**Hand-over note: soccer robot for a university team**

I visited a student team that plays in the small-size robot soccer league. They need a radio-controlled robot that dribbles the ball, kicks it flat and chips it. Eleven play and the rest are spares: 16 a year.

League rules:
- It fits an upright cylinder 180 mm across and 150 mm high.
- Seen from above, the ball (42.7 mm, 46 g) may enter the outline by 11 mm at most.
- The top carries a 50 mm team dot and four 40 mm dots in the league's pattern.

What they want:
- 4 m/s and 5 m/s² in any direction, without turning first, on indoor carpet. Body at least 2.5 mm off the floor, mass 2.8 kg at most.
- A flat kick at 6.5 m/s, the league's limit, also with the ball 17.5 mm off centre. A chip over a 150 mm robot. Ready again within 3 s.
- Catch passes at 3 m/s and survive a shot at 6.5 m/s. Plan for peak ball forces of 540 N in a kick, 330 N in a chip and 300 N from a shot.
- A signal when the ball is at the front.

They keep their battery packs: six-cell lithium polymer, 22.2 V, 1,300 mAh, 104 x 35 x 23 mm, 205 g, XT60 plug. Steady draw is 310 W at most, and one pack must last a five-minute half. Students swap it at half-time without disturbing the electronics. They reach inside, so nothing above 50 V may remain 5 s after switch-off.

The team makes its own wrap-round cover, which is not our job.

Price aim: 3,000 euros a robot in parts and shop work. The maker is a small jobbing machine shop. It has no budget for production tooling, though it can cut a simple mould itself. Students assemble with hand tools.

**Design reasoning**

**What the cylinder and the ball leave**

The plan is a 178 mm disc with a flat front, its toes 74 mm ahead of the centre. Ball gear sits lowest, because the ball's middle is only 21 mm up. Drives stand round it, and battery and electronics go above. The base is a 4 mm aluminium plate 3 mm off the floor, with the screw heads on its underside sunk flush.

**Four wheels, geared three to one**

Driving any way without turning calls for omni wheels. A flat 50 W motor gives 0.096 N m at 5,240 rpm. Directly on a 54 mm wheel that is 0.096 / 0.027 = 3.6 N. Four such wheels push 6.9 N in their weakest direction, or 2.5 m/s² at 2.8 kg, which fails. A 3:1 gear pair gives about 0.26 N m at the wheel, so 9.6 N at the tread.

Three geared wheels would push 1.5 x 9.6 = 14.4 N in their weakest direction, 5.1 m/s² at 2.8 kg, with almost nothing spare. Four push 1.93 x 9.6 = 18.6 N, or 6.6 m/s². They stand 60° and 150° either side of the front, which leaves the mouth free. Tread speed on 22.2 V is 1,616 rpm x 0.17 m = 4.6 m/s.

The gears are brass, module 0.7, with 22 and 66 teeth. Their 30.8 mm centre distance lifts the motor above and beside the axle. Each wheel runs on two 685 bearings on a fixed stub axle.

**Rollers close enough to run smoothly**

Between rollers a wheel drops by 27 x (1 - cos of half the pitch). Twelve rollers would give 0.9 mm of ripple; 25 give 0.2 mm. Each is a standard 6 x 2 O-ring on a small acetal core. Its pressed-in pin turns in a groove between hub and cover.

**A front that gives way**

An 11 mm silicone bar, 34 mm up, touches the ball above its middle and spins it back against the robot. A brushed 16 mm motor drives it through 36 and 30 teeth at about 10,000 rpm. The rated 0.009 N m at the bar is 1.6 N at its surface, against a ball weight of 0.45 N. The driver limits current to 0.64 A, so that a pinned ball does not burn the motor.

On a rigid front a pass would bounce off. So arms, crossbar, motor and bar swing together by 8° against two foam pads. The ball then moves from 6.7 to 10.8 mm inside the base's toes; the 11 mm rule allows no more travel. Harder shots reach rear stops 37 to 42 mm up. The bar is then 36 mm up, so most of the blow goes into the stops and little into the pivots.

A 300 N shot at mid-bar bends the 6 mm shaft over 77 mm between bearings: 300 x 77 / 4 / 21.2 = 272 MPa. Free-cutting stainless would stay bent, so the shaft is 42CrMo4 at 40 HRC. The silicone is cast round it and keyed by two flats.

The ball sensor sits in the crossbar. It is tilted 30° forward, so that it looks past the bar at the ball's middle.

**The flat kick**

At 6.5 m/s the ball carries ½ x 0.046 x 6.5² = 0.97 J. A solenoid giving about 90 N over 20 mm does 1.8 J, and part of that stays in the plunger and head. The battery could push only 22.2 / 2.4 = 9 A through the coil; a 200 V store can push up to 83 A. A 2,200 µF capacitor holds ½ x 0.0022 x 200² = 44 J.

The head and its flat tongue are one piece of 7075 aluminium. With the ball 17.5 mm off centre, the 7.8 x 6 mm tongue sees 540 x 17.5 / 60.8 = 155 MPa in bending and 12 MPa in compression. An acetal guide keeps it straight.

**The chip, above the kicker**

Behind the kicker there is no room. Its tail ends 45 mm behind the centre, and another 48 mm solenoid would end at 93 mm, outside the cylinder. So the chip solenoid stands on a bent bridge over the first. It pulls a cross rod, and two levers swing a 45° blade up under the ball. About 120 N over 7 mm is 0.84 J. Clearing a 150 mm robot takes about 2.8 m/s, or 0.18 J in the ball.

The price aim settles the solenoid. One frame, bobbin and plunger serve both jobs, and the chipper's gets an iron pole piece for its short stroke. A coil sized for the chip alone would double the parts to set up.

The 2 mm blade spans 66 mm between lever centres. With 330 N in the middle its bevelled section sees 330 x 66 / 4 / 7.15 = 760 MPa, so it is 420 stainless at 48 HRC. Its edge is bevelled level with the base.

**Battery, boards and leads**

The pack lies across the front in a printed PA12 holder, behind a plate with two screws. The bay is 3 mm longer, 3.5 mm deeper and 2 mm higher than the pack, because packs vary and swell. Foam takes up the depth.

The charger, capacitor and coil switches are on the bottom board; the controller, radio and wheel drivers are on the top one. An upright back board joins them and carries the 15 A fuse and the main switch. Its screw holes are wide, so that it can be plugged in first and then screwed tight. When the supply goes, a resistor dumps the 200 V store.

Motor leads curve round the open upper deck to latching plugs. A rubber clamp holds the sensor's lead where the front swings.

**Sixteen robots and no production tools**

Flat parts are laser-cut: base, decks, lid and blade. Mounts, brackets, arms and hubs are milled, mostly as plates with plain outlines. The 1,600 roller cores a year are turned from bar, because a multi-cavity mould is ruled out. The bar's sleeve needs only a simple mould that the shop can cut. Crossbar and battery holder have deep bays, and the crossbar sloping holes too, so they are printed.

**Assembly and service**

The kicker's solenoid and guide go on the base first, then the chipper on its dowels, the kick head and plunger, the chip solenoid on its bridge, and four complete drive units. The front is built on the bench, slides in from ahead and takes four screws from below. Decks, boards, battery and lid follow. A wheel comes off with one centre screw. Changing a wheel motor needs the decks off, which is the price of tying the drives together at the top.

**Check against the brief**

The model below still lacks the lead strap, shorter arm toes and draw cap called for in this list, which hold up its release; the tyres wait for the carpet test.

- Cylinder: the height is 148.9 mm by the nominal sizes. The lid's thumb screws stand highest, so their heads are only 5.3 mm high. Another 1 mm would leave 0.1 mm to spare, which the stretched tyres and the tolerances of the stack can use up. The height is still to be tested on each robot. The fixed parts are 178.7 mm across. The loose battery leads hang out to about 101 mm from the centre and the balance plug to about 112 mm, so the width is missed until they are tucked in. A strap on the battery holder must keep them within the 178.7 mm; where the plug then fits has to be worked out. The team's cover has only about 0.6 mm a side.
- Ball depth: missed at full swing. From the base's toes it is 6.7 mm at rest and 10.8 mm at full swing, but the arms' lower front corners then stand 0.6 mm further forward, which makes it 11.4 mm. They must be cut back by 1 mm. The front plate's screw heads are sunk 1.5 mm into the plate, which puts them 0.1 mm behind the toes. On the plate's face they would stand 1.4 mm ahead of the toes, and counted from them the depth would be 8.1 and 12.2 mm, too much at full swing. A hard-pressed ball also dents the silicone, and only 0.2 mm will be left for that, so the depth at full swing must still be measured, and the rear stops moved forward if it is over.
- Dots: met, one of 50 mm and four of 40 mm, centred 65 mm out in the league's pattern.
- Speed: met, 4.6 m/s in the slowest direction, and 4 m/s down to 19.4 V.
- Acceleration: the motors give 6.6 m/s² at 2.8 kg. Grip on carpet is to be tested, and is a weak point: an omni wheel pulls only along its rim, so 5 m/s² in the weakest direction needs, with the weight evenly shared, a friction of 5 / 9.81 x 4 / 1.93 = 1.06. Plain O-rings can't be relied on for that, so softer ones must be tried, which wear faster; if they fall short too, the team must be asked what it can accept.
- Floor clearance: met, 3 mm, or 2.8 mm between rollers, against 2.5 mm.
- Mass: estimated at 2.4 kg, to be weighed.
- Kick speed and chip height: to be tested.
- Ready again: estimated at 1.9 s, to be tested.
- Passes at 3 m/s: to be tested, and the least certain point. The pads store only about 0.03 J of the ball's 0.21 J; the silicone, the foam's damping and the front's own mass must take the rest. If the ball still bounces off, the pads need a foam that damps more.
- Ball forces: the tongue, bar and blade hold, with 167, 272 and 760 MPa against yield points of about 500, 1,100 and 1,300 MPa. The complete front under a 6.5 m/s shot is to be tested.
- Ball signal: to be tested.
- Power: missed on a fresh pack. Wheels and dribbler take (4 x 2.9 + 0.5) x 22.2 = 269 W, the charger about 25 W and the low-voltage rails up to 9 W, 303 W in all. At 25.2 V the same currents add 36 W, so the controller must also cap the steady draw at 310 W. The controller keeps all four wheels from their 4.9 A limit at high speed, because 4 x 4.9 = 19.6 A would blow the 15 A fuse.
- Five-minute half: met by a limit on the mean draw. 28.9 Wh at 310 W lasts 5.6 minutes if the pack is run flat, but only 4.5 if a fifth is left in it to spare the cells. So the controller holds the mean draw over a half to 28.9 x 0.8 x 60 / 5 = 277 W, which costs some push in long hard runs. Play with its pauses draws less, and is to be tested.
- Battery swap: met, two screws, the lead strap and a plug once the team's cover is off.
- Under 50 V in 5 s: estimated at 3 s, to be tested.
- Price: not costed. Parts and shop hours must be priced against the 3,000 euros before release. The shared solenoid, the brushed dribbler motor, the laser-cut plates and the standard O-rings serve it.
- Production tooling: met, the only mould is the sleeve's, which the shop cuts.
- Hand tools: met for the screwed joints; the pressed pins and bearings also need a vice, and the melted-in inserts a soldering iron.

design.py (build123d, millimetres) builds the pieces and their assembly, and ends with product, the parts list, where each made piece names the folder of its shop programs. Its other words: bodies: what moves as one, the first standing still; joins: how the copies of a body hold; joints: a tree, each at 0 in the pose drawn; stops: copies that meet at the end of a range; loops: pins that close a linkage; couples: gears, screws, belts and cables; rolls: how it runs on the floor; springs: their two ends; cables: drawn only; order: each copy with the way it comes from, and how far; show: about six seconds of the product at work; along: threaded on before the wire is fixed; bends: pressed aside as the other moves; yearly: how many are made in a year; spec: the ratings, loads, sizes and flows of such a product; drives: what moves each axis; tools: tool points with their payload. Part 1 of 3:

FILE: design.py
"""Small-size league soccer robot with its shell off: four omni wheels, a dribbler, a kicker and a chipper.

The front looks to -y. Left and right are as seen from the front.
"""

import math

from build123d import *


def sin(degrees):
    return math.sin(math.radians(degrees))


def cos(degrees):
    return math.cos(math.radians(degrees))


def polar(radius, degrees):
    return radius * cos(degrees), radius * sin(degrees)


UP = (Align.CENTER, Align.CENTER, Align.MIN)
DOWN = (Align.CENTER, Align.CENTER, Align.MAX)
SIDES = (-1, 1)

# Screws
CLEAR = {2: 2.2, 2.5: 2.7, 3: 3.4}  # clearance holes by thread
PITCH = {2: 0.4, 2.5: 0.45, 3: 0.5, 4: 0.7}
SINK = 2.24  # head of ISO 10642, in thread diameters
LEAD_IN = 0.3
SEAT_PRESS = 0.05  # of a bearing in acetal
PIN_PRESS, PIN_SLIP = 0.02, 0.02  # of a dowel in a reamed hole in metal

# Chassis
BODY_R = 89
FRONT_Y = -73
BASE_Z, BASE_T = 3, 4
BASE_TOP = BASE_Z + BASE_T
TOE_Y = -74
MOUTH_X, MOUTH_Y = 36.3, -55
WELL_R, WELL_W = 69.6, 52  # cut-out for a wheel
SHELL_SCREW_AT = (83.5, -12.5)

# Wheel drives: r is measured out along the axle, t across it
DRIVES = {"front right": (60, 1), "front left": (-60, -1), "rear right": (150, -1), "rear left": (-150, 1)}  # angle from the front, hand
WHEEL_R = 27
MOUNT_R, MOUNT_T = 62.5, 6
MOUNT_FACE = MOUNT_R + MOUNT_T
MOUNT_NOSE, MOUNT_HEEL, MOUNT_BACK, MOUNT_LUG, MOUNT_LUG_H = -12, 24, 35, 44, 8
MOUNT_FOOT_HOLES, MOUNT_TOP_HOLES = (-7, 19), (-6, 40)
MOUNT_TAP, MOUNT_BORE = 7.5, 12
DRIVE_MODULE, PINION_TEETH, GEAR_TEETH = 0.7, 22, 66
BACKLASH = 0.05
MOTOR_ANGLE = 49  # line of centres, above level
MOTOR_T, MOTOR_UP = polar(DRIVE_MODULE * (PINION_TEETH + GEAR_TEETH) / 2, MOTOR_ANGLE)
MOTOR_D, MOTOR_L, MOTOR_FLANGE, MOTOR_PCD = 42.8, 21.3, 4.5, 22  # 45 mm flat motor of 50 W
MOTOR_SHAFT, MOTOR_FLAT = 4, 3.5
MOTOR_TAB_W, MOTOR_TAB_H = 24, 33
GEAR_R, GEAR_W = 70, 4.5
GEAR_HOLE_D, GEAR_HOLE_CIRCLE = 10, 15  # six holes lighten the gear
PINION_R, PINION_L, PINION_W, PINION_HUB = 66, 8.2, 5, 8
HUB_R, HUB_W, COVER_W = GEAR_R + GEAR_W, 7.5, 3
COVER_R = HUB_R + HUB_W
RIM_D, RIM_ROUND = 51, 2
ROLLERS, ROLLER_D, TYRE_CORD, CORE_D, CORE_W = 25, 10, 2, 7.2, 2.6
ROLLER_CIRCLE = WHEEL_R - ROLLER_D / 2
TYRE_SEAT = ROLLER_D - 2 * TYRE_CORD + 0.2  # stretches the O-ring 6 x 2 by 3%
PIN_D, PIN_L, PIN_PLAY = 2, 5, 0.1
CORE_BORE = PIN_D - 0.05  # the pin is pressed in and turns with its roller, which the slot keeps in place
TREAD_R = COVER_R - (PIN_D + PIN_PLAY) / 2
SLOT_W, SLOT_ROOT, SLOT_FLOOR = 2.8, 16.4, 0.8  # the stretched tyre runs 0.5 clear of root and floor
BOLT_CIRCLE, WINDOW_W, WINDOW_ARC = 10.8, 4.6, 44
DISH_IN, DISH_OUT, DISH_DEPTH = 6.5, 14.6, 0.8
WHEEL_BEARING = (5, 11, 5)  # 685: bore, outside, width
BEARING_R = COVER_R - 2 * WHEEL_BEARING[2]
HUB_SEAT, LIP_BORE = WHEEL_BEARING[1] - SEAT_PRESS, 9
AXLE_SPIGOT, AXLE_FLANGE, AXLE_FLANGE_T, AXLE_COLLAR, AXLE_L, AXLE_TAP = 5.5, 10, 1, 6.8, 13.3, 7
WHEEL_TURN = {"front right": 2, "front left": 0, "rear right": 0, "rear left": 0}  # in roller pitches

# Front assembly: points are (y, z)
ARM_X, ARM_T = 36.5, 5.8
ARM_OUT = ARM_X + ARM_T
SWING_AT, SWING = (-50, 13), 8  # the ball lies 6.7 mm inside the toes at rest and 10.8 at full swing
ARM_BACK, HEEL_Z = -44.5, 8
ARM_KNEE_Z, ARM_CREASE_Z, ARM_TOP = 44.5, 16, 63
BAR_AT, BAR_D, BAR_L = (-65, 34), 11, 64
BAR_NECK, BAR_ENDS = 4.5, (-50, 46)
BARREL_D, BARREL_L = 6, 60  # the shaft under the sleeve, from which a cone runs down to each neck
KEY_AT, KEY_L, KEY_DEPTH = 22, 8, 0.6  # two flats on the barrel, which the sleeve fills and is driven by
BAR_BEARING = (3, 10, 4)  # 623: bore, outside, width
ARM_SEAT = BAR_BEARING[1] - SEAT_PRESS
BAR_FLAT, BAR_FLAT_L, SHAFT_WAY = 0.3, 7, 7
BAR_MODULE, BAR_TEETH, DRIBBLER_TEETH = 0.5, 30, 36
DRIBBLER_ANGLE = 56
DRIBBLER_AT = tuple(a + b for a, b in zip(BAR_AT, polar(BAR_MODULE * (BAR_TEETH + DRIBBLER_TEETH) / 2, DRIBBLER_ANGLE)))
DRIBBLER_D, DRIBBLER_L, DRIBBLER_SHAFT, DRIBBLER_PILOT, PILOT_DEPTH, DRIBBLER_PCD = 16, 35, 2, 6, 1.5, 10
SMALL_GEAR_X, SMALL_HUB_D, SMALL_HUB_L, SMALL_GEAR_W, SET_SCREW_AT = -42.7, 8, 3, 2, 1.6
CROSSBAR_Y, CROSSBAR_BACK, CROSSBAR_Z, CROSSBAR_KNEE, CROSSBAR_TOP = -71, -53, 53.5, 59.3, 65
CROSSBAR_SCREWS = ((-64, 57), (-56.5, 60))
CROSSBAR_LIP, CROSSBAR_ROOF = 1.6, 56.8
SENSOR_L, SENSOR_W, SENSOR_T = 58, 7, 2.5
SENSOR_AT, SENSOR_TILT = (-66, 55.5), 30  # the middle of its face, which looks forward and down, past the bar and at the ball's middle
SENSOR_SCREWS, SENSOR_GRIP, SENSOR_LEAD_X = (-24.5, 15), 7.6, -11
LEAD_CLAMP, LEAD_CLAMP_T, LEAD_CLAMP_BORE, SENSOR_CORE = 5, 2, 1.8, 0.8
LEAD_CLAMP_Z = CROSSBAR_ROOF + LEAD_CLAMP / 2
SENSOR_NUT, SENSOR_NUT_SPIGOT, SENSOR_HOLE = (4.35, 1.5), (2.8, 1.4), 3  # across and high; Wuerth WA-SMSI M2
PIVOT_D, PIVOT_BORE = 5, 5.05  # dowels on which the arms and the chip levers turn
SWING_PIN_L, CHIP_PIN_L = 10, 16
DOWEL_D, DOWEL_L, DOWEL_HOLE = 3, 8, 6  # in the base, flush with its underside
FOOT_TAP = 7.5

# Each arm turns on a bracket; with four screws out from below, the whole front slides out forward
BRACKET_X, CHEEK_X, CHEEK_T = 36.3, ARM_OUT + 0.2, 5
BRACKET_Y0, BRACKET_Y1, BRACKET_KNEE, BRACKET_HEEL, BRACKET_PEAK = -56, -22, 18, 12, -33
STOP_Z, BRACKET_TOP = 37, 42  # the rear stop stands above the bar, so that a hard shot goes into it and not into the pivots
BRACKET_SCREWS = ((45, -43), (42, -28))
BRACKET_DOWEL = (42, BRACKET_Y1 + DOWEL_D / 2)
DAMPER, DAMPER_Z, DAMPER_SQUEEZE = (10, 13, 6), 28.5, 1
DAMPER_SEAT = ARM_BACK + DAMPER[0] - DAMPER_SQUEEZE

# Pivot blocks of the chipper
BLOCK_X, BLOCK_STEP, BLOCK_FACE = 20, 30, 36.2
BLOCK_Y0, BLOCK_Y1, BLOCK_FOOT, BLOCK_WAIST, BLOCK_EYE = -49.5, -31, 18, 22, 5.5
BLOCK_SCREWS, BLOCK_DOWELS = ((24, -45), (32.5, -35)), ((24, -35), (32.5, -44))
DOWEL_SLOT, DOWEL_SLOT_DEPTH = 0.6, 4.5  # the rear dowel's seat is so much longer toward the front one, and only keeps the block from turning

# Kicker
SOLENOID_L, SOLENOID_W, SOLENOID_H, SOLENOID_END, SOLENOID_HOLES, SOLENOID_TAP = 48, 28, 22, 6, 18, 6
SOLENOID_WALL, SOLENOID_CORNER, SOLENOID_BORE = 3, 3, 10.2  # the plunger runs in the bobbin, clear of the iron
SPRING_SEAT_D, SPRING_SEAT = 13, 3  # in one end of the frame
BOBBIN_L, BOBBIN_BORE, BOBBIN_BARREL, BOBBIN_BOSS = SOLENOID_L - 2 * SOLENOID_END - 0.1, 10, 13, 15
BOBBIN_FLANGE, BOBBIN_FLANGE_T, COIL_D, COIL_L = 21.4, 1.5, 21, 26.8  # eight layers of 0.45 wire: 416 turns, 2.4 ohms
KICK_Y, KICK_Z, KICK_STROKE = -38, BASE_TOP + SOLENOID_H / 2, 20
HEAD_Y, HEAD_W, HEAD_T, HEAD_BAR = -64.5, 57, 6, 9  # rests within 3 mm of the held ball; a ball that swings the front right back presses it into its buffers
HEAD_CHAMFER = 3  # under the striking face, where the chip blade swings past
TONGUE_W, TONGUE_BLEND = 7.8, 7.5  # head and tongue are one piece: 170 MPa in a full kick with the ball 17.5 off centre
GUIDE_W, GUIDE_L, GUIDE_H, GUIDE_PLAY, GUIDE_RELIEF, GUIDE_SCREW_X, GUIDE_TAP = 38, 8, 20, 0.15, 2, 15, 9.5
BUFFER_D, BUFFER_T, BUFFER_X = 8, BLOCK_Y0 - HEAD_Y - HEAD_BAR, 25  # take the head's return
END_STOP_D, END_STOP_BORE, END_STOP_T = 21.4, 13.2, 8  # 90 Shore A; takes a shot that misses the ball
PLUNGER_D, PLUNGER_L, PLUNGER_CHAMFER, STUD_TAP, STUD_L = BOBBIN_BORE - 0.1, 44, 0.5, 8.5, 14
COLLAR_D, COLLAR_FLOOR, COLLAR_RIM, COLLAR_BORE, COLLAR_HOLE = 20, 3, 2, 13, 4.3
KICK_SPRING_D, KICK_WIRE, CHIP_SPRING_D, CHIP_WIRE = 11.8, 0.7, 12.5, 0.8
KICK_SPRING_Y, KICK_SPRING_L = KICK_Y + SOLENOID_L - SPRING_SEAT, SPRING_SEAT + KICK_STROKE + END_STOP_T + COLLAR_RIM
PLUNGER_Y = KICK_SPRING_Y + KICK_SPRING_L - PLUNGER_L

# Chipper
BLADE_TIP, BLADE_SLOPE, BLADE_T = (-70.5, 3.5), 45, 2
BLADE_BEVEL = 1.3  # ground under the edge, level with the base's underside
BLADE_EDGE, BLADE_H, BLADE_EAR_X, BLADE_EAR_H, BLADE_CORNER = 57, 11.5, 29.5, 18.5, 6
BLADE_SCREWS = (9, 15.5)  # up the slope from the tip
LEVER_X, LEVER_T, LEVER_W, LEVER_EYE = 30.1, 5.8, 5, 9
LEVER_MID = LEVER_X + LEVER_T / 2
CHIP_AT, CHIP_ROD_AT, CHIP_SWING = (-41, 27), (-36, 45), 25
CHIP_ROD_D, CHIP_ROD_SEAT, CHIP_ROD_PLAY, CHIP_ROD_END = 6, 4, 0.08, 5.5  # its shoulders space the levers, and the blade ties them
BRIDGE_T, BRIDGE_IN, BRIDGE_H, BRIDGE_W, BRIDGE_L, BRIDGE_BEND = 2, 31, 26, 62, 52, 2
BRIDGE_HOLES = (54, 30)
CHIP_STROKE = 7
YOKE_D, YOKE_L, YOKE_NOSE, YOKE_W, YOKE_SLOT = 20, 11.5, 5.2, 6.15, 17.4  # the cross rod stays free in the slot while the end stop gives
YOKE_STUD, YOKE_NECK, YOKE_RELIEF = 9.5, 3, 1.5
POLE_L, POLE_FLANGE, POLE_FLANGE_T, POLE_VENT = 11, 14, 2, 2
YOKE_Y = CHIP_ROD_AT[0] - YOKE_NOSE
CHIP_PLUNGER_Y = YOKE_Y + YOKE_L + COLLAR_FLOOR
CHIP_SPRING_L = SPRING_SEAT + CHIP_STROKE + END_STOP_T + COLLAR_RIM
CHIP_Y = CHIP_PLUNGER_Y + CHIP_SPRING_L - SPRING_SEAT + SOLENOID_L / 2  # middle of the solenoid
CHIP_Z = BASE_TOP + BRIDGE_H + SOLENOID_H / 2

# Decks, posts and lid
DECK_Z, DECK_T = 65, 4
DECK_TOP = DECK_Z + DECK_T
DECK_Y, DECK_X, DECK_TAB = -44, 76, (43.5, 52, -66)
POSTS = ((-67.5, 18), (67.5, 18), (0, 74))
LOWER_POST, UPPER_POST, SHORT_POST, POST_AF, POST_STUD = 32, 30, 6, 5.5, 6
RING_Z, RING_T, RING_OUT, RING_IN = DECK_TOP + LOWER_POST, 3, 85, 77
RING_SCREW_AT = (46, -55.5)
BOARD_T = 1.6
TOP_BOARD_Z = RING_Z + RING_T + UPPER_POST
LID_Z, LID_T = TOP_BOARD_Z + BOARD_T + SHORT_POST, 2
THUMB_AF, THUMB_H, THUMB_CROWN, THUMB_L = 11, 4, 0.6, 5
THUMB_NECK, THUMB_SKIRT = (5, 1.3), (9, 1.5)  # across and high: the collar, and the round step under the facets
CARD_T, DOT_D, TEAM_DOT_D = 0.5, 40, 50
MARK_W, MARK_DEPTH = 0.15, 0.3  # an engraved circle places each marker
DOTS = ((-54.77, -35), (54.77, -35), (35, 54.77), (-35, 54.77))  # the league's standard pattern

# Battery, its holder and the front plate
BATTERY = (104, 35, 23)
BATTERY_ROOM = (3, 3.5, 2)  # over its nominal size: packs vary and swell
PAD, PAD_T = (80, 20), 5  # foam on the rear wall, which presses the pack against the front plate
HOLDER_W, HOLDER_FLOOR, HOLDER_WALL, HOLDER_CHEEK, HOLDER_LIP, HOLDER_MOUTH = 100, 1.5, 2.5, 8, 5, 1
HOLDER_SCREW_AT, HOLDER_LUG, BOARD_SCREWS_AT = (61.5, -39.3), (8, 3), ((32, 90), (46, 123))
PILLAR = ((27.5, 85.5), (39.5, 85.5), (39.5, 105), (50, 115.5), (50, 127.5, 2), (41.5, 127.5, 2), (27.5, 108))  # x, z; carries the back board by its plug and switch
PILLAR_T = 6.5
PLATE_W, PLATE_Z, PLATE_H, PLATE_T, PLATE_CORNER = 100, 70.5, 66, 3, 6
PLATE_SCREW_AT, PLATE_SINK_D, PLATE_SINK = (46, 98.5), 6, 1.5  # the sunk heads stay behind the toes
HOLDER_Y = FRONT_Y + PLATE_T
PAD_Y = HOLDER_Y + BATTERY[1] + BATTERY_ROOM[1]
HOLDER_BACK = PAD_Y + HOLDER_WALL
BATTERY_Y, BATTERY_Z = HOLDER_Y + BATTERY[1] / 2, DECK_TOP + HOLDER_FLOOR
FACE_T, FACE_DEPTH, FACE_PLAY, EYE_AT, EYE_D = 1, 1.2, 0.25, (26, 109.5), 10.5
FACE_HALF = ((15, 73, 1.6), (15, 96.8, 2), (43, 96.8, 4), (38.6, 118.5, 4), (28, 121, 12), (9, 122, 2))  # x, z, corner radius
FACE_NOTCH = 118.8

# Boards and plugs
BOTTOM_BOARD_Z = DECK_TOP + SHORT_POST
BOARD_EDGE_Y = -22
BOTTOM_BOARD_POSTS = ((-34, -7), (34, -7), (-17, 60), (17, 60))
BOTTOM_BOARD_HALF = ((17, -14), (27, -14), (27, BOARD_EDGE_Y), (42, BOARD_EDGE_Y), (42, 30), (26, 46), (26, 66), (8, 66), (8, 54))  # with three notches for leads
TOP_BOARD_R, TOP_BOARD_W, TOP_BOARD_BAY = 80, 146, (62, 4)  # a bay at each front corner, in which a motor's socket hangs
BACK_BOARD_Y, BACK_BOARD_Z, BACK_BOARD_TOP, BACK_BOARD_NECK = -27, 73, 140, 40
BACK_BOARD_LEFT, BACK_BOARD_RIGHT, BACK_BOARD_STEP, BACK_BOARD_NOTCH = -71.5, 64, 106, (-67, 119)
CAPACITOR_AT, CAPACITOR_D, CAPACITOR_H = (0, 22), 35, 50
HEADER_PITCH, HEADER_WAYS, SOCKET_H = 2.54, 10, 8.5  # two rows
HEADER_Y = BACK_BOARD_Y + BOARD_T + SOCKET_H
HEADER_NOTCH = (14.5, HEADER_Y - 0.1)  # the headers' pins overhang the boards, and the sockets pass clear
XT60_AT, XT60_W, XT60_T, XT60_L, XT60_GRIP, XT60_PITCH, XT60_LEGS = (-59, 119.5), 16, 8, 15, 9, 7.2, 4  # Amass XT60
FUSE_AT, FUSE = (-63.5, 131), (5.5, 10, 4)
SWITCH_AT, SWITCH, BUTTON, BUTTON_UP, BUTTON_TRAVEL = (58, 117), (9, 18, 8), (8, 6, 3), 9, 2  # the button looks to the front
XT60_HOLE, SWITCH_HOLE, SWITCH_PITCH, LEG_PLAY, LEG_L = 2.8, 1.2, 6, 0.2, 2.6  # legs through the back board
SENSOR_SOCKET_AT, SENSOR_SOCKET_W = (-66.4, 113.3), 12  # its mouth, which looks to the left; JST S4B-PH-SM4-TB
MOTOR_SOCKETS = {"front right": (69, 136, 13), "front left": (68.5, 134.5, 10)}  # each hangs on a short tail from the top board: out from the middle, height, lean
TAIL_AT, TAIL_PITCH, TAIL_TOP = (59, -8), 2.5, 140.4  # the tail's row of eight solder holes, and the crown of its bow
MOTOR_HEADERS = {"rear right": (41.5, 45.5, 47), "rear left": (-41.5, 45.5, 133)}  # upright under the top board: x, y, outward
MOTOR_SOCKET, MOTOR_PLUG_L, MOTOR_PITCH = (9.6, 18, 12.8), 11, 4.2  # Molex Mini-Fit Jr, 2 x 4
CATCH = ((0, 8), (1.3, 8), (1.3, 8.8), (0, 11.3))  # out from the socket's side, and along it
LATCH = ((1.6, 4.8), (3.4, 4.8), (3.7, 13), (4.8, 19.5), (2.8, 19.8), (2, 16), (0, 16), (0, 14), (1.7, 14), (1.6, 7.8), (0.8, 7.8), (0.8, 6.8))
CATCH_W, LATCH_W = 3.4, 5
ENCODER_SOCKETS = {"front right": (51, -12), "front left": (-51, -12), "rear right": (25, 64), "rear left": (-25, 64)}
SIGNAL_SOCKET, PLUG_GRIP = (10, 4.5, 6), 3.5  # JST PH, 4 ways
POWER_SOCKET, POWER_GRIP, POWER_LEGS, POWER_RAMP = (7.9, 6.8, 10.9), 5.6, 1.4, (5.5, 1.7)  # JST VH, 2 ways
CAPACITOR_PITCH, CAPACITOR_HOLE, POWER_PITCH, POWER_HOLE = 10, 2, 3.96, 1.7  # legs through the bottom board
POWER_SOCKETS = {"kicker": (13, 48), "chipper": (-13, 48), "dribbler": (22, -6)}
CABLE_WINDOWS = ((0, 59, 18, 11), (-22, -20, 13, 10), (22, -20, 13, 10))  # in the lower deck: x, y, length, width
BALANCE_PLUG_AT, BALANCE_PLUG_LEAN, BALANCE_PLUG = (-85, -46, 80), 36, (12, 6, 22)

BALL_D = 42.7
BALL_AT = (-17.5, BAR_AT[0] - math.sqrt(((BALL_D + BAR_D) / 2) ** 2 - (BAR_AT[1] - BALL_D / 2) ** 2), BALL_D / 2)


# Places

def drive_frame(name):
    """On a wheel's axle at the robot's middle: z runs out along the axle, y points up."""
    return Rot(0, 0, DRIVES[name][0]) * Pos(0, 0, WHEEL_R) * Rot(90, 0, 0)


def on_drive(name, r, t=0, z=WHEEL_R):
    """The point r out along a wheel's axle and t across it toward the motor, at height z."""
    angle, hand = DRIVES[name]
    return r * sin(angle) + hand * t * cos(angle), hand * t * sin(angle) - r * cos(angle), z


def outward(name):
    return sin(DRIVES[name][0]), -cos(DRIVES[name][0]), 0


def wheel_turn(name):
    return WHEEL_TURN[name] * 360 / ROLLERS


def wheel_frame(name, r):
    """Turns with the wheel: x points to its lowest roller when the wheel is not turned."""
    return drive_frame(name) * Pos(0, 0, r) * Rot(0, 0, wheel_turn(name) - 90)


def motor_frame(name, r=MOUNT_R):
    return drive_frame(name) * Pos(DRIVES[name][1] * MOTOR_T, MOTOR_UP, r)


def meshed(line, turn, teeth, other):
    """The turn of a gear with `other` teeth that lies toward `line` from one with `teeth`, turned by `turn`."""
    return line + 180 + 180 / other + (line - turn) * teeth / other


def rotor_frame(name, r=MOUNT_R):
    line = 90 - DRIVES[name][1] * (90 - MOTOR_ANGLE)
    return motor_frame(name, r) * Rot(0, 0, meshed(line, wheel_turn(name) - 90, GEAR_TEETH, PINION_TEETH))


def roller_frames(name):
    """One for each roller: z runs along its pin."""
    return [wheel_frame(name, TREAD_R) * Rot(0, 0, k * 360 / ROLLERS) * Pos(ROLLER_CIRCLE, 0, 0) * Rot(90, 0, 0) for k in range(ROLLERS)]


def across(x, point):
    """Frame for side profiles: its x and y are the robot's y and z, and its z runs to the right."""
    return Plane(origin=(x, *point), x_dir=(0, 1, 0), z_dir=(1, 0, 0)).location


def upright(x, y, z):
    """Frame for upright plates: its x and y are the robot's x and z, and its z points to the front."""
    return Pos(x, y, z) * Rot(90, 0, 0)


def rearward(y, z):
    """On the centre line, with z pointing to the rear."""
    return Pos(0, y, z) * Rot(-90, 0, 0)


def facing(point, way):
    return Plane(origin=point, z_dir=way).location


def about(origin, points):
    return [(p[0] - origin[0], p[1] - origin[1], *p[2:]) for p in points]


def mirrored(half):
    """A whole outline from its right half."""
    return [*half, *((-p[0], *p[1:]) for p in reversed(half))]


def on_blade(up, under=0):
    """(y, z) of the point so far up the blade's slope and so far under its face."""
    return BLADE_TIP[0] + up * cos(BLADE_SLOPE) + under * sin(BLADE_SLOPE), BLADE_TIP[1] + up * sin(BLADE_SLOPE) - under * cos(BLADE_SLOPE)


def lever_underside(y=None, z=None):
    """The point of the chip lever's lower edge at a given y or z."""
    y0, z0 = on_blade(0, BLADE_T + LEVER_W)
    rise = sin(BLADE_SLOPE) / cos(BLADE_SLOPE)
    return (y, z0 + (y - y0) * rise) if z is None else (y0 + (z - z0) / rise, z)


def on_sensor(back, above=0):
    """(y, z) of the point so far back along the ball sensor's face and so far above it."""
    return SENSOR_AT[0] + back * cos(SENSOR_TILT) + above * sin(SENSOR_TILT), SENSOR_AT[1] - back * sin(SENSOR_TILT) + above * cos(SENSOR_TILT)


def on_stop(z):
    """(y, z) on an arm's back at full swing."""
    return SWING_AT[0] + ((ARM_BACK - SWING_AT[0]) + (z - SWING_AT[1]) * sin(SWING)) / cos(SWING), z


SENSOR_FRAME = Pos(0, *SENSOR_AT) * Rot(-SENSOR_TILT, 0, 0)  # the sensor looks along its -z
SENSOR_BOARD = SENSOR_FRAME * Pos(0, 0, SENSOR_T - BOARD_T)
BLADE_FRAME = Pos(0, *on_blade(0, BLADE_T)) * Rot(BLADE_SLOPE, 0, 0)
DRIBBLER_TURN = meshed(DRIBBLER_ANGLE, 0, BAR_TEETH, DRIBBLER_TEETH)
MOUNT_MID = MOUNT_R + MOUNT_T / 2
BASE_MOUNT_HOLES = [on_drive(name, MOUNT_MID, t)[:2] for name in DRIVES for t in MOUNT_FOOT_HOLES]
DECK_MOUNT_HOLES = [on_drive(name, MOUNT_MID, t)[:2] for name in DRIVES for t in MOUNT_TOP_HOLES]
BLOCK_HOLES, BRACKET_HOLES = mirrored(BLOCK_SCREWS), mirrored(BRACKET_SCREWS)
BASE_DOWELS = mirrored([*BLOCK_DOWELS, BRACKET_DOWEL])
GUIDE_HOLES = mirrored([(GUIDE_SCREW_X, KICK_Y - GUIDE_L / 2)])
SOLENOID_SCREWS = [(side * SOLENOID_HOLES / 2, end * (SOLENOID_L - SOLENOID_END) / 2) for side in SIDES for end in SIDES]
KICK_HOLES = [(x, KICK_Y + SOLENOID_L / 2 + y) for x, y in SOLENOID_SCREWS]
BRIDGE_SCREWS = [(side * BRIDGE_HOLES[0] / 2, end * BRIDGE_HOLES[1] / 2) for side in SIDES for end in SIDES]
BASE_SUNK_HOLES = BASE_MOUNT_HOLES + BLOCK_HOLES + BRACKET_HOLES + GUIDE_HOLES + KICK_HOLES
BASE_BRIDGE_HOLES = [(x, CHIP_Y + y) for x, y in BRIDGE_SCREWS]
SHELL_SCREWS = mirrored([SHELL_SCREW_AT])
HOLDER_SCREWS = mirrored([HOLDER_SCREW_AT])
DECK_INSERTS = [*BOTTOM_BOARD_POSTS, *HOLDER_SCREWS]
RING_SCREWS = mirrored([RING_SCREW_AT])
BOARD_SCREWS = mirrored(BOARD_SCREWS_AT)
PLATE_SCREWS = mirrored([PLATE_SCREW_AT])
WHEEL_BOLTS = [polar(BOLT_CIRCLE, 180 + 120 * k) for k in range(3)]
GEAR_HOLES = [polar(GEAR_HOLE_CIRCLE, 30 + 60 * k) for k in range(6)]
MOTOR_BOLTS = [polar(MOTOR_PCD / 2, 90 + 120 * k) for k in range(3)]
TAIL_HOLES = [(k - 3.5) * TAIL_PITCH for k in range(8)]
DRIBBLER_BOLTS = [polar(DRIBBLER_PCD / 2, DRIBBLER_ANGLE + side * 90) for side in SIDES]


# Sketches and features that several pieces share

def outline(points):
    """A polygon through (x, y) points; a third number rounds that corner."""
    clockwise = sum(a[0] * b[1] - b[0] * a[1] for a, b in zip(points, [*points[1:], points[0]])) < 0
    with BuildSketch() as sketch:
        with BuildLine():
            Polyline(*[p[:2] for p in (points[::-1] if clockwise else points)], close=True)
        make_face()
        for p in points:
            if len(p) > 2:
                fillet(sketch.vertices().sort_by_distance((*p[:2], 0))[0], p[2])
    return sketch.sketch


def gear_teeth(module, teeth):
    """Involute spur teeth, 20 degrees, one tooth on +x."""
    pitch = module * teeth / 2
    base, tip, root = pitch * cos(20), pitch + module, pitch - 1.25 * module
    start = max(base, root)

    def involute(radius):
        angle = math.acos(base / radius)
        return math.tan(angle) - angle

    def half(radius):
        return math.degrees((math.pi * module / 2 - BACKLASH) / (2 * pitch) + involute(pitch) - involute(max(radius, base)))

    with BuildSketch() as tooth:
        with BuildLine():
            for side in SIDES:
                ThreePointArc(*[polar(r, side * half(r)) for r in (start, pitch, tip)])
            Line(polar(tip, -half(tip)), polar(tip, half(tip)))
            Polyline(*[polar(r, side * half(start)) for r, side in ((start, 1), (root - module / 2, 1), (root - module / 2, -1), (start, -1))])
        make_face()
    with BuildSketch() as sketch:
        Circle(root)
        with PolarLocations(0, teeth):
            add(tooth.sketch)
    return sketch.sketch


def bore(point, way, d, depth):
    """Cuts a flat-bottomed hole from a point along a direction."""
    with Locations(facing(point, way)):
        Cylinder(d / 2, depth, align=UP, mode=Mode.SUBTRACT)


def tapped(point, way, d, depth):
    """Cuts a blind thread, with three pitches of core hole and the drill's point under it."""
    core, drilled = d - PITCH[d], depth + 3 * PITCH[d]
    bore(point, way, d, depth)
    bore(point, way, core, drilled)
    with Locations(facing(point, way) * Pos(0, 0, drilled)):
        Cone(core / 2, 0, 0.3 * core, align=UP, mode=Mode.SUBTRACT)


def countersink(point, way, d, top):
    """Cuts a 90 degree cone from the diameter `top` down to d."""
    with Locations(facing(point, way)):
        Cone(top / 2, d / 2, (top - d) / 2, align=UP, mode=Mode.SUBTRACT)


def sunk(point, way, thread, depth):
    """Cuts a clearance hole for a countersunk screw."""
    bore(point, way, CLEAR[thread], depth)
    countersink(point, way, CLEAR[thread], SINK * thread)


def seat(point, way, d, depth):
    """Cuts a reamed hole with its lead-in."""
    bore(point, way, d, depth)
    countersink(point, way, d, d + 2 * LEAD_IN)


def block(x0, x1, y0, y1, z0, z1, mode=Mode.ADD):
    with Locations(((x0 + x1) / 2, (y0 + y1) / 2, (z0 + z1) / 2)):
        Box(abs(x1 - x0), abs(y1 - y0), abs(z1 - z0), mode=mode)


def round_step(d, z0, z1, mode=Mode.ADD):
    with Locations((0, 0, (z0 + z1) / 2)):
        Cylinder(d / 2, abs(z1 - z0), mode=mode)


def turned(profile):
    """A solid of revolution about z from (diameter, z) points."""
    with BuildPart() as part:
        with BuildSketch(Plane.XZ):
            add(outline([(d / 2, z) for d, z in profile]))
        revolve(axis=Axis.Z)
    return part.part


# Chassis

def make_base_plate():
    with BuildPart() as plate:
        with BuildSketch():
            Circle(BODY_R)
            with Locations((0, TOE_Y)):
                Rectangle(2 * BODY_R, BODY_R, align=(Align.CENTER, Align.MAX), mode=Mode.SUBTRACT)
            with Locations((0, MOUTH_Y)):
                Rectangle(2 * MOUTH_X, BODY_R, align=(Align.CENTER, Align.MAX), mode=Mode.SUBTRACT)
            with Locations(*[Rot(0, 0, angle) * Pos(0, -WELL_R) for angle, _ in DRIVES.values()]):
                RectangleRounded(WELL_W, WELL_W, 2, align=(Align.CENTER, Align.MAX), mode=Mode.SUBTRACT)
        extrude(amount=BASE_T)
        for x, y in BASE_SUNK_HOLES:
            sunk((x, y, 0), (0, 0, 1), 3, BASE_T)
        for x, y in BASE_DOWELS:
            seat((x, y, BASE_T), (0, 0, -1), DOWEL_D - PIN_PRESS, BASE_T)
        with Locations(*BASE_BRIDGE_HOLES):
            Hole(3 / 2)
        with Locations(*SHELL_SCREWS):
            Hole(4 / 2)
    return plate.part


def make_lower_deck():
    tab_in, tab_out, tab_y = DECK_TAB
    side = [(tab_in, DECK_Y, 1.5), (tab_in, tab_y, 1), (tab_out, tab_y, 1), (tab_out, DECK_Y, 1.5), (DECK_X, DECK_Y, 1), (DECK_X, -14), (88, 6, 2), (86, 22, 2)]
    rear = [(*on_drive("rear right", MOUNT_FACE + 4, MOUNT_LUG + 3)[:2], 2), (*on_drive("rear right", MOUNT_FACE + 4, MOUNT_NOSE)[:2], 2), (12, 84, 3)]
    with BuildPart() as deck:
        with BuildSketch():
            add(outline(mirrored(side + rear)))
            for name, (angle, _) in DRIVES.items():  # windows for the motors
                with Locations(on_drive(name, MOUNT_R - MOTOR_L / 2 - 0.2, MOTOR_T)[:2]):
                    RectangleRounded(34, MOTOR_L + 1.4, 1.5, rotation=angle, mode=Mode.SUBTRACT)
            for x, y, length, width in CABLE_WINDOWS:
                with Locations((x, y)):
                    SlotOverall(length, width, mode=Mode.SUBTRACT)
        extrude(amount=DECK_T)
        for x, y in DECK_MOUNT_HOLES:
            sunk((x, y, DECK_T), (0, 0, -1), 3, DECK_T)
        with Locations(*POSTS):
            Hole(CLEAR[3] / 2)
        with Locations(*DECK_INSERTS):
            Hole(4 / 2)
    return deck.part


def make_upper_deck():
    """An open ring that keeps the shell round and ties the posts to the battery holder."""
    gap = HOLDER_W / 2 + 0.3
    with BuildPart() as ring:
        with BuildSketch():
            Circle(RING_OUT)
            Circle(RING_IN, mode=Mode.SUBTRACT)
            with Locations((0, RING_SCREW_AT[1])):
                Rectangle(2 * gap, RING_OUT, align=(Align.CENTER, Align.MAX), mode=Mode.SUBTRACT)
            for x, y in POSTS:  # lugs
                reach = (RING_IN + 1) / math.hypot(x, y)
                SlotCenterPoint((x * (1 + reach) / 2, y * (1 + reach) / 2), (x, y), 11)
            for x, y in RING_SCREWS:
                SlotCenterPoint((x + math.copysign(5, x), y), (x, y), 9)
        extrude(amount=RING_T)
        with Locations(*POSTS, *RING_SCREWS):
            Hole(CLEAR[3] / 2)
    return ring.part


MARKS = [((0, 0), TEAM_DOT_D - 1), *((at, DOT_D - 1) for at in DOTS)]


def make_lid():
    with BuildPart() as lid:
        with BuildSketch():
            Circle(BODY_R)
            with Locations((0, FRONT_Y)):
                Rectangle(2 * BODY_R, BODY_R, align=(Align.CENTER, Align.MAX), mode=Mode.SUBTRACT)
            with Locations(*POSTS[:2]):
                Circle(CLEAR[3] / 2, mode=Mode.SUBTRACT)
        extrude(amount=LID_T)
        with BuildSketch(Plane.XY.offset(LID_T)):
            for at, d in MARKS:
                with Locations(at):
                    Circle((d + MARK_W) / 2)
                    Circle((d - MARK_W) / 2, mode=Mode.SUBTRACT)
        extrude(amount=-MARK_DEPTH, mode=Mode.SUBTRACT)
    return lid.part


def card_disc(d):
    with BuildPart() as disc:
        Cylinder(d / 2, CARD_T, align=UP)
    return disc.part


def make_number_marker():
    return card_disc(DOT_D)


def make_team_marker():
    return card_disc(TEAM_DOT_D)


def make_battery_holder():
    """Tray, rear wall and cheeks; origin on the lower deck under the robot's middle."""
    half, lip = HOLDER_W / 2, (BATTERY[0] + BATTERY_ROOM[0]) / 2
    roof, top = HOLDER_FLOOR + BATTERY[2] + BATTERY_ROOM[2], RING_Z - DECK_TOP
    bay = [(lip + HOLDER_MOUTH, HOLDER_Y), (lip, HOLDER_Y + 2 * HOLDER_MOUTH), (lip, HOLDER_BACK)]
    bar = [(HOLDER_Y, roof + HOLDER_MOUTH), (HOLDER_Y + 2 * HOLDER_MOUTH, roof), (HOLDER_Y + 4, roof), (HOLDER_Y + 4, top), (HOLDER_Y, top)]
    with BuildPart() as holder:
        block(-lip - 2, lip + 2, HOLDER_Y, HOLDER_BACK, 0, HOLDER_FLOOR + HOLDER_LIP)
        with BuildSketch():
            SlotCenterPoint((0, HOLDER_SCREW_AT[1]), HOLDER_SCREW_AT, HOLDER_LUG[0])
        extrude(amount=HOLDER_LUG[1])
        with BuildSketch(Plane.XY.offset(HOLDER_FLOOR)):
            add(outline(mirrored(bay)))
        extrude(amount=top, mode=Mode.SUBTRACT)
        block(-half, half, PAD_Y, HOLDER_BACK, 0, top)
        with BuildSketch(Plane.YZ):
            add(outline(bar))
        extrude(amount=half, both=True)
        for side in SIDES:
            block(side * half, side * (half - HOLDER_CHEEK), HOLDER_Y, HOLDER_BACK, roof, top)
            block(side * half, side * (half - HOLDER_CHEEK), HOLDER_Y, HOLDER_Y + 8, roof, top + RING_T)
            with BuildSketch(Plane.XZ.offset(-BACK_BOARD_Y)):
                add(outline([(side * x, *rest) for x, *rest in about((0, DECK_TOP), PILLAR)]))
            extrude(amount=PILLAR_T, dir=(0, -1, 0))
        block(-lip, lip, HOLDER_Y, PAD_Y, HOLDER_FLOOR, roof, Mode.SUBTRACT)
        for x, z in BOARD_SCREWS:
            bore((x, BACK_BOARD_Y, z - DECK_TOP), (0, -1, 0), 4, 5.5)  # for heat-set inserts, as the next two
        for x, z in PLATE_SCREWS:
            bore((x, HOLDER_Y, z - DECK_TOP), (0, 1, 0), 4, 7.5)
        for x, y in RING_SCREWS:
            bore((x, y, top), (0, 0, -1), 4, top - roof - 0.7)
        for x, y in HOLDER_SCREWS:
            bore((x, y, 0), (0, 0, 1), CLEAR[3], HOLDER_LUG[1])
    return holder.part


def make_battery_pad():
    with BuildPart() as pad:
        with BuildSketch():
            RectangleRounded(*PAD, 2)
        extrude(amount=PAD_T)
    return pad.part


def face_shape(play=0):
    """The face, with a hole for each eye; y is measured from the front plate's lower edge."""
    half = about((0, PLATE_Z), FACE_HALF)
    with BuildSketch() as sketch:
        add(outline([*half, (0, FACE_NOTCH - PLATE_Z, 9), *mirrored(half)[len(half):]]))
        if play:
            offset(amount=-play)
        with Locations(*about((0, PLATE_Z), mirrored([EYE_AT]))):
            Circle(EYE_D / 2 + play, mode=Mode.SUBTRACT)
    return sketch.sketch


def make_front_plate():
    half = PLATE_W / 2
    with BuildPart() as plate:
        extrude(outline(mirrored([(half - PLATE_CORNER, 0), (half, PLATE_CORNER), (half, PLATE_H, 0.5)])), PLATE_T, dir=(0, 0, 1))
        with BuildSketch(Plane.XY.offset(PLATE_T)):
            add(face_shape())
        extrude(amount=-FACE_DEPTH, mode=Mode.SUBTRACT)
        for x, y in about((0, PLATE_Z), PLATE_SCREWS):
            bore((x, y, PLATE_T), (0, 0, -1), PLATE_SINK_D, PLATE_SINK)
        with Locations(*about((0, PLATE_Z), PLATE_SCREWS)):
            Hole(CLEAR[3] / 2)
    return plate.part


def make_face_inlay():
    with BuildPart() as face:
        extrude(face_shape(FACE_PLAY), FACE_T, dir=(0, 0, 1))
    return face.part


# Wheel drives

def motor_mount(hand):
    """Origin on the axle, on the motor's side; the motor lies toward hand * x."""
    foot, top = BASE_TOP - WHEEL_R, DECK_Z - WHEEL_R
    edge = [(MOUNT_NOSE, foot), (MOUNT_HEEL, foot), (MOUNT_HEEL, -8, 6), (MOUNT_BACK, 6, 6), (MOUNT_BACK, top - MOUNT_LUG_H, 2.6),
            (MOUNT_LUG, top - MOUNT_LUG_H), (MOUNT_LUG, top), (MOUNT_NOSE, top)]
    with BuildPart() as mount:
        extrude(outline([(hand * t, *rest) for t, *rest in edge]), MOUNT_T, dir=(0, 0, 1))
        for x, y, d in ((0, 0, WHEEL_BEARING[0]), (hand * MOTOR_T, MOTOR_UP, MOUNT_BORE)):
            bore((x, y, 0), (0, 0, 1), d, MOUNT_T)
            countersink((x, y, MOUNT_T), (0, 0, -1), d, d + 2 * LEAD_IN)
        for x, y in MOTOR_BOLTS:
            sunk((hand * MOTOR_T + x, MOTOR_UP + y, MOUNT_T), (0, 0, -1), 3, MOUNT_T)
        for t in MOUNT_FOOT_HOLES:
            tapped((hand * t, foot, MOUNT_T / 2), (0, 1, 0), 3, MOUNT_TAP)
        tapped((hand * MOUNT_TOP_HOLES[0], top, MOUNT_T / 2), (0, -1, 0), 3, MOUNT_TAP)
        bore((hand * MOUNT_TOP_HOLES[1], top, MOUNT_T / 2), (0, -1, 0), 3, MOUNT_LUG_H)
    return mount.part


def make_motor_mount_a():
    return motor_mount(1)


def make_motor_mount_b():
    return motor_mount(-1)


AXLE_D = WHEEL_BEARING[0] - 0.01
AXLE_SHOULDER = BEARING_R - MOUNT_FACE
AXLE_PROFILE = [(AXLE_D - 2 * LEAD_IN, -AXLE_SPIGOT), (AXLE_D, LEAD_IN - AXLE_SPIGOT), (AXLE_D, 0), (AXLE_FLANGE, 0), (AXLE_FLANGE, AXLE_FLANGE_T), (AXLE_COLLAR, AXLE_FLANGE_T),
                (AXLE_COLLAR, AXLE_SHOULDER), (AXLE_D, AXLE_SHOULDER), (AXLE_D, AXLE_L - LEAD_IN), (AXLE_D - 2 * LEAD_IN, AXLE_L)]


def make_stub_axle():
    with BuildPart() as axle:
        add(turned([(3 - PITCH[3], -AXLE_SPIGOT), *AXLE_PROFILE, (3 - PITCH[3], AXLE_L)]))
        bore((0, 0, -AXLE_SPIGOT), (0, 0, 1), 3, AXLE_TAP)
        bore((0, 0, AXLE_L), (0, 0, -1), 3, AXLE_TAP)
    return axle.part


def roller_slots():
    with BuildSketch() as sketch:
        with PolarLocations(SLOT_ROOT + ROLLER_D, ROLLERS):
            SlotOverall(2 * ROLLER_D, SLOT_W)
    return sketch.sketch


def wheel_windows():
    with BuildSketch() as sketch:
        for k in range(3):
            SlotArc(Edge.make_circle(BOLT_CIRCLE, start_angle=120 * k - WINDOW_ARC / 2, end_angle=120 * k + WINDOW_ARC / 2), WINDOW_W)
    return sketch.sketch


def make_wheel_hub():
    groove = (PIN_D + PIN_PLAY) / 2
    with BuildPart() as hub:
        Cylinder(RIM_D / 2, HUB_W, align=UP)
        Hole(HUB_SEAT / 2)
        countersink((0, 0, HUB_W), (0, 0, -1), HUB_SEAT, HUB_SEAT + 2 * LEAD_IN)
        with Locations(*WHEEL_BOLTS):
            Hole(CLEAR[2.5] / 2)
        extrude(wheel_windows(), HUB_W, dir=(0, 0, 1), mode=Mode.SUBTRACT)
        with BuildSketch(Plane.XY.offset(HUB_W)):  # a groove with one straight length for each pin to turn in
            RegularPolygon(ROLLER_CIRCLE + groove, ROLLERS, major_radius=False, rotation=180 / ROLLERS)
            RegularPolygon(ROLLER_CIRCLE - groove, ROLLERS, major_radius=False, rotation=180 / ROLLERS, mode=Mode.SUBTRACT)
        extrude(amount=-2 * groove, mode=Mode.SUBTRACT)
        with BuildSketch(Plane.XY.offset(SLOT_FLOOR)):
            add(roller_slots())
        extrude(amount=HUB_W, mode=Mode.SUBTRACT)
    return hub.part


def make_wheel_cover():
    with BuildPart() as cover:
        Cylinder(RIM_D / 2, COVER_W, align=UP)
        fillet(cover.edges().group_by(Axis.Z)[-1], RIM_ROUND)
        Hole(LIP_BORE / 2)
        with BuildSketch(Plane.XY.offset(COVER_W)):
            Circle(DISH_OUT)
            Circle(DISH_IN, mode=Mode.SUBTRACT)
        extrude(amount=-DISH_DEPTH, mode=Mode.SUBTRACT)
        for x, y in WHEEL_BOLTS:
            sunk((x, y, COVER_W - DISH_DEPTH), (0, 0, -1), 2.5, COVER_W)
        extrude(wheel_windows(), COVER_W, dir=(0, 0, 1), mode=Mode.SUBTRACT)
        extrude(roller_slots(), COVER_W, dir=(0, 0, 1), mode=Mode.SUBTRACT)
    return cover.part


def make_roller_core():
    with BuildPart() as core:
        Cylinder(CORE_D / 2, CORE_W)
        Torus((TYRE_SEAT + TYRE_CORD) / 2, TYRE_CORD / 2, mode=Mode.SUBTRACT)
        Hole(CORE_BORE / 2)
    return core.part


def make_wheel_gear():
    with BuildPart() as gear:
        extrude(gear_teeth(DRIVE_MODULE, GEAR_TEETH), GEAR_W, dir=(0, 0, 1))
        Hole(LIP_BORE / 2)
        round_step(WHEEL_BEARING[1], BEARING_R - GEAR_R, GEAR_W, Mode.SUBTRACT)  # centres on the inner bearing
        countersink((0, 0, GEAR_W), (0, 0, -1), WHEEL_BEARING[1], WHEEL_BEARING[1] + 2 * LEAD_IN)
        with Locations(*WHEEL_BOLTS):
            Hole(2.5 / 2)
        with Locations(*GEAR_HOLES):
            Hole(GEAR_HOLE_D / 2)
    return gear.part


def d_section(play=0):
    """The motor shaft's section, with its flat toward +x."""
    with BuildSketch() as sketch:
        Circle((MOTOR_SHAFT + play) / 2)
        with Locations((MOTOR_FLAT - (MOTOR_SHAFT - play) / 2, 0)):
            Rectangle(MOTOR_SHAFT, MOTOR_SHAFT, align=(Align.MIN, Align.CENTER), mode=Mode.SUBTRACT)
    return sketch.sketch


GLUE_PLAY = 0.04


def make_pinion():
    with BuildPart() as pinion:
        Cylinder(PINION_HUB / 2, PINION_L, align=UP)
        with BuildSketch(Plane.XY.offset(PINION_L - PINION_W)):
            add(gear_teeth(DRIVE_MODULE, PINION_TEETH))
        extrude(amount=PINION_W)
        extrude(d_section(GLUE_PLAY), PINION_L, dir=(0, 0, 1), mode=Mode.SUBTRACT)
    return pinion.part


def make_motor_stator():
    """Flange, pilot and windings of the flat motor; its face is z = 0."""
    with BuildPart() as stator:
        round_step(MOTOR_D, -MOTOR_FLANGE, 0)
        round_step(MOUNT_BORE - 0.04, 0, 1.5)
        round_step(14, -MOTOR_FLANGE - 4, 0)
        round_step(MOTOR_D - 7, 3.5 - MOTOR_L, -MOTOR_FLANGE - 3.5)
        Hole(MOTOR_SHAFT / 2 + 0.03)
        for x, y in MOTOR_BOLTS:
            bore((x, y, 0), (0, 0, -1), 3, MOTOR_FLANGE)
    return stator.part


def make_motor_encoder():
    """The motor's own board, with Hall sensors, encoder and the tab from which the leads run."""
    with BuildPart() as board:
        with BuildSketch(Plane.XY.offset(-MOTOR_FLANGE)):
            Circle(MOTOR_D / 2)
            RectangleRounded(MOTOR_TAB_W, MOTOR_TAB_H, 2, align=(Align.CENTER, Align.MIN))
            Circle(7, mode=Mode.SUBTRACT)
        extrude(amount=-BOARD_T)
        block(-10, 10, MOTOR_TAB_H - 9, MOTOR_TAB_H - 1, -MOTOR_FLANGE, -0.5)
        block(-6, 6, MOTOR_TAB_H - 7, MOTOR_TAB_H - 1, -MOTOR_FLANGE - BOARD_T - 4, -MOTOR_FLANGE - BOARD_T)
    return board.part


def make_motor_rotor():
    with BuildPart() as rotor:
        round_step(MOTOR_D, -MOTOR_L, -MOTOR_FLANGE - 2.5)
        chamfer(rotor.edges().group_by(Axis.Z)[0], 1)
        round_step(MOTOR_D - 6, 2.5 - MOTOR_L, 0, Mode.SUBTRACT)
        round_step(MOTOR_SHAFT, -MOTOR_L, PINION_R - MOUNT_R)
        with BuildSketch(Plane.XY.offset(PINION_R - MOUNT_R)):
            add(d_section())
        extrude(amount=PINION_L)
    return rotor.part

# Front assembly

def side_arm(side):
    """Origin on the pivot, on the inner face; the arm's thickness lies toward side * z."""
    front = [(-51, ARM_TOP, 3), (-66, ARM_TOP, 1), (FRONT_Y, ARM_KNEE_Z), (FRONT_Y, ARM_CREASE_Z), (TOE_Y, BASE_TOP)]
    back = [(-62, BASE_TOP), (ARM_BACK, HEEL_Z, 3), (ARM_BACK, 55, 4)]
    inward, outer = (0, 0, -side), side * ARM_T
    (bar, motor), screws = about(SWING_AT, [BAR_AT, DRIBBLER_AT]), about(SWING_AT, CROSSBAR_SCREWS)
    with BuildPart() as arm:
        extrude(outline(about(SWING_AT, front + back)), ARM_T, dir=(0, 0, side))
        seat((0, 0, outer), inward, PIVOT_BORE, ARM_T)
        bore((*bar, 0), (0, 0, side), ARM_SEAT, BAR_BEARING[2])
        bore((*bar, 0), (0, 0, side), SHAFT_WAY, ARM_T)
        countersink((*bar, 0), (0, 0, side), ARM_SEAT, ARM_SEAT + 2 * LEAD_IN)
        for u, v in screws:
            sunk((u, v, outer), inward, 2, ARM_T)
        if side < 0:
            bore((*motor, 0), (0, 0, side), DRIBBLER_PILOT, PILOT_DEPTH)
            bore((*motor, 0), (0, 0, side), DRIBBLER_SHAFT + 1, ARM_T)
            for u, v in DRIBBLER_BOLTS:
                sunk((motor[0] + u, motor[1] + v, outer), inward, 2, ARM_T)
    return arm.part


def make_left_arm():
    return side_arm(-1)


def make_right_arm():
    return side_arm(1)


def make_crossbar():
    """Origin on the pivot's axis, midway between the arms."""
    section = [(CROSSBAR_Y, CROSSBAR_Z), (CROSSBAR_Y, CROSSBAR_KNEE), (-61, CROSSBAR_TOP), (CROSSBAR_BACK, CROSSBAR_TOP), (CROSSBAR_BACK, CROSSBAR_ROOF), (-59.2, CROSSBAR_ROOF), (-62.5, CROSSBAR_Z)]
    lip, edge = CROSSBAR_Y + CROSSBAR_LIP, SENSOR_W / 2 + 0.3
    bay = [(lip, CROSSBAR_Z - 1), (lip, on_sensor(-edge)[1]), on_sensor(-edge, SENSOR_T), on_sensor(edge + 2, SENSOR_T), on_sensor(edge + 2, 0)]  # of the ball sensor
    (u, v), screw = about(SWING_AT, [on_sensor(0, SENSOR_T)])[0], (sin(SENSOR_TILT), cos(SENSOR_TILT), 0)
    with BuildPart() as bar:
        extrude(outline(about(SWING_AT, section)), ARM_X, both=True)
        extrude(outline(about(SWING_AT, bay)), SENSOR_L / 2 + 0.4, both=True, mode=Mode.SUBTRACT)
        back = CROSSBAR_BACK - SWING_AT[0]
        for front, roof in ((u - 2, v + 2.3), (back - 3 * LEAD_CLAMP_T, CROSSBAR_ROOF + LEAD_CLAMP - SWING_AT[1])):  # way of the sensor's lead, and seat of its clamp
            block(front, back, 0, roof, SENSOR_LEAD_X - LEAD_CLAMP / 2, SENSOR_LEAD_X + LEAD_CLAMP / 2, Mode.SUBTRACT)
        for side in SIDES:
            for point in about(SWING_AT, CROSSBAR_SCREWS):
                bore((*point, side * ARM_X), (0, 0, -side), 3, 5.5)  # for heat-set inserts
        for x in SENSOR_SCREWS:
            bore((u, v, x), screw, 2.4, SENSOR_GRIP)
            bore((*about(SWING_AT, [on_sensor(0, SENSOR_T + SENSOR_GRIP)])[0], x), screw, 4.4, 3)
    return bar.part


def make_ball_sensor():
    with BuildPart() as sensor:
        Box(SENSOR_L, SENSOR_W, BOARD_T, align=UP)
        with Locations(*[(x, 0) for x in SENSOR_SCREWS]):
            Hole(SENSOR_HOLE / 2)
    return sensor.part


def make_lead_clamp():
    """A rubber block that grips the sensor's lead, so that the front's swing does not work its solder joints."""
    with BuildPart() as clamp:
        Box(LEAD_CLAMP, LEAD_CLAMP, LEAD_CLAMP_T, align=UP)
        Hole(LEAD_CLAMP_BORE / 2)
    return clamp.part


def make_sensor_nut():
    with BuildPart() as nut:
        round_step(SENSOR_NUT[0], -SENSOR_NUT[1], 0)
        round_step(SENSOR_NUT_SPIGOT[0], 0, SENSOR_NUT_SPIGOT[1])
        Hole(2 / 2)
    return nut.part


JOURNAL_D, BAR_END_D = BAR_BEARING[0] + 0.004, BAR_BEARING[0] - 0.01  # k5 in the bearing, free in the gear
BAR_FLAT_AT = BAR_BEARING[0] / 2 - BAR_FLAT


def bar_end(end):
    """The shaft's profile from one end to its barrel."""
    side, length, journal = math.copysign(1, end), abs(end), ARM_X + BAR_BEARING[2]
    steps = [(BAR_END_D - 2 * LEAD_IN, length), (BAR_END_D, length - LEAD_IN), (BAR_END_D, journal + 0.5), (JOURNAL_D, journal), (JOURNAL_D, ARM_X),
             (BAR_NECK, ARM_X), (BAR_NECK, BAR_L / 2), (BARREL_D, BARREL_L / 2)]
    return [(d, side * along) for d, along in steps]


def make_dribbler_shaft():
    with BuildPart() as shaft:
        add(turned([(0, BAR_ENDS[0]), *bar_end(BAR_ENDS[0]), *reversed(bar_end(BAR_ENDS[1])), (0, BAR_ENDS[1])]))
        block(BAR_FLAT_AT, BAR_NECK, -BAR_NECK, BAR_NECK, BAR_ENDS[0], BAR_ENDS[0] + BAR_FLAT_L, Mode.SUBTRACT)
        with Locations(*[(BARREL_D / 2, 0, side * KEY_AT) for side in SIDES]):
            Box(2 * KEY_DEPTH, BARREL_D, KEY_L, mode=Mode.SUBTRACT)
    return shaft.part


def make_dribbler_sleeve():
    """Cast round the shaft, whose barrel is phosphated and brushed with silicone primer."""
    with BuildPart() as sleeve:
        Cylinder(BAR_D / 2, BAR_L)
        fillet(sleeve.edges().filter_by(GeomType.CIRCLE), 1.5)
        add(make_dribbler_shaft(), mode=Mode.SUBTRACT)
    return sleeve.part


def small_gear(teeth, shaft):
    """The hub's end is z = 0 and the teeth lie toward -z; the set screw stands on +x."""
    with BuildPart() as gear:
        Cylinder(SMALL_HUB_D / 2, SMALL_HUB_L, align=DOWN)
        with BuildSketch(Plane.XY.offset(-SMALL_HUB_L)):
            add(gear_teeth(BAR_MODULE, teeth))
        extrude(amount=-SMALL_GEAR_W)
        Hole(shaft / 2)
        bore((0, 0, -SET_SCREW_AT), (1, 0, 0), 2, SMALL_HUB_D)
    return gear.part


def make_bar_gear():
    return small_gear(BAR_TEETH, BAR_BEARING[0])


def make_dribbler_gear():
    return small_gear(DRIBBLER_TEETH, DRIBBLER_SHAFT)


def make_dribbler_motor():
    """The face is z = 0; the can lies toward +z."""
    with BuildPart() as motor:
        round_step(DRIBBLER_D, 0, DRIBBLER_L)
        chamfer(motor.edges().filter_by(GeomType.CIRCLE), 0.3)
        round_step(DRIBBLER_PILOT - 0.04, -1, 0)
        round_step(DRIBBLER_SHAFT + 0.06, -1, DRIBBLER_L - 1, Mode.SUBTRACT)
        round_step(DRIBBLER_D - 4, 4.8, DRIBBLER_L - 4.8, Mode.SUBTRACT)
        for u, v in DRIBBLER_BOLTS:
            bore((u, v, 0), (0, 0, 1), 2, 3)
    return motor.part


def make_dribbler_terminals():
    """The motor's end cap with its two sleeved tags."""
    with BuildPart() as cap:
        round_step(DRIBBLER_D - 2, DRIBBLER_L, DRIBBLER_L + 2)
        with Locations((0, 5, DRIBBLER_L + 2), (0, -5, DRIBBLER_L + 2)):
            Cylinder(1.6, 8, align=UP)
    return cap.part


DRIBBLER_FLAT_AT = DRIBBLER_SHAFT / 2 - 0.2


def make_dribbler_rotor():
    tip = SMALL_GEAR_X + ARM_X - SMALL_HUB_L - SMALL_GEAR_W
    with BuildPart() as rotor:
        round_step(DRIBBLER_SHAFT - 0.01, tip, DRIBBLER_L - 1.5)
        round_step(DRIBBLER_D - 4.6, 5, DRIBBLER_L - 5)  # armature
        block(DRIBBLER_FLAT_AT, 2, -2, 2, tip, -ARM_T, Mode.SUBTRACT)
    return rotor.part


BRACKET_STEP = CHEEK_X - BRACKET_X
BRACKET_W = BRACKET_STEP + CHEEK_T


def swing_bracket(side):
    """A cheek with the arm's pivot, and a wall behind the arm with the damper's seat and the stop; origin on the pivot's axis, on the wall's inner face."""
    back = [(BRACKET_Y1, BASE_TOP), (BRACKET_Y1, BRACKET_HEEL), (BRACKET_PEAK, BRACKET_TOP), on_stop(BRACKET_TOP), on_stop(STOP_Z)]
    wall = [*back, (DAMPER_SEAT, STOP_Z, 2), (DAMPER_SEAT, BASE_TOP)]
    cheek = [*back[:-1], (*on_stop(STOP_Z - 5), 5), (BRACKET_Y0, BRACKET_KNEE, 4), (BRACKET_Y0, BASE_TOP)]
    out = (0, 0, side)
    with BuildPart() as bracket:
        extrude(outline(about(SWING_AT, wall)), BRACKET_STEP, dir=out)
        with BuildSketch(Plane.XY.offset(side * BRACKET_STEP)):
            add(outline(about(SWING_AT, cheek)))
        extrude(amount=CHEEK_T, dir=out)
        seat((0, 0, side * BRACKET_STEP), out, PIVOT_D - PIN_PRESS, CHEEK_T)
        for x, y in BRACKET_SCREWS:
            tapped((y - SWING_AT[0], BASE_TOP - SWING_AT[1], side * (x - BRACKET_X)), (0, 1, 0), 3, FOOT_TAP)
    return bracket.part


def make_left_swing_bracket():
    return swing_bracket(-1)


def make_right_swing_bracket():
    return swing_bracket(1)
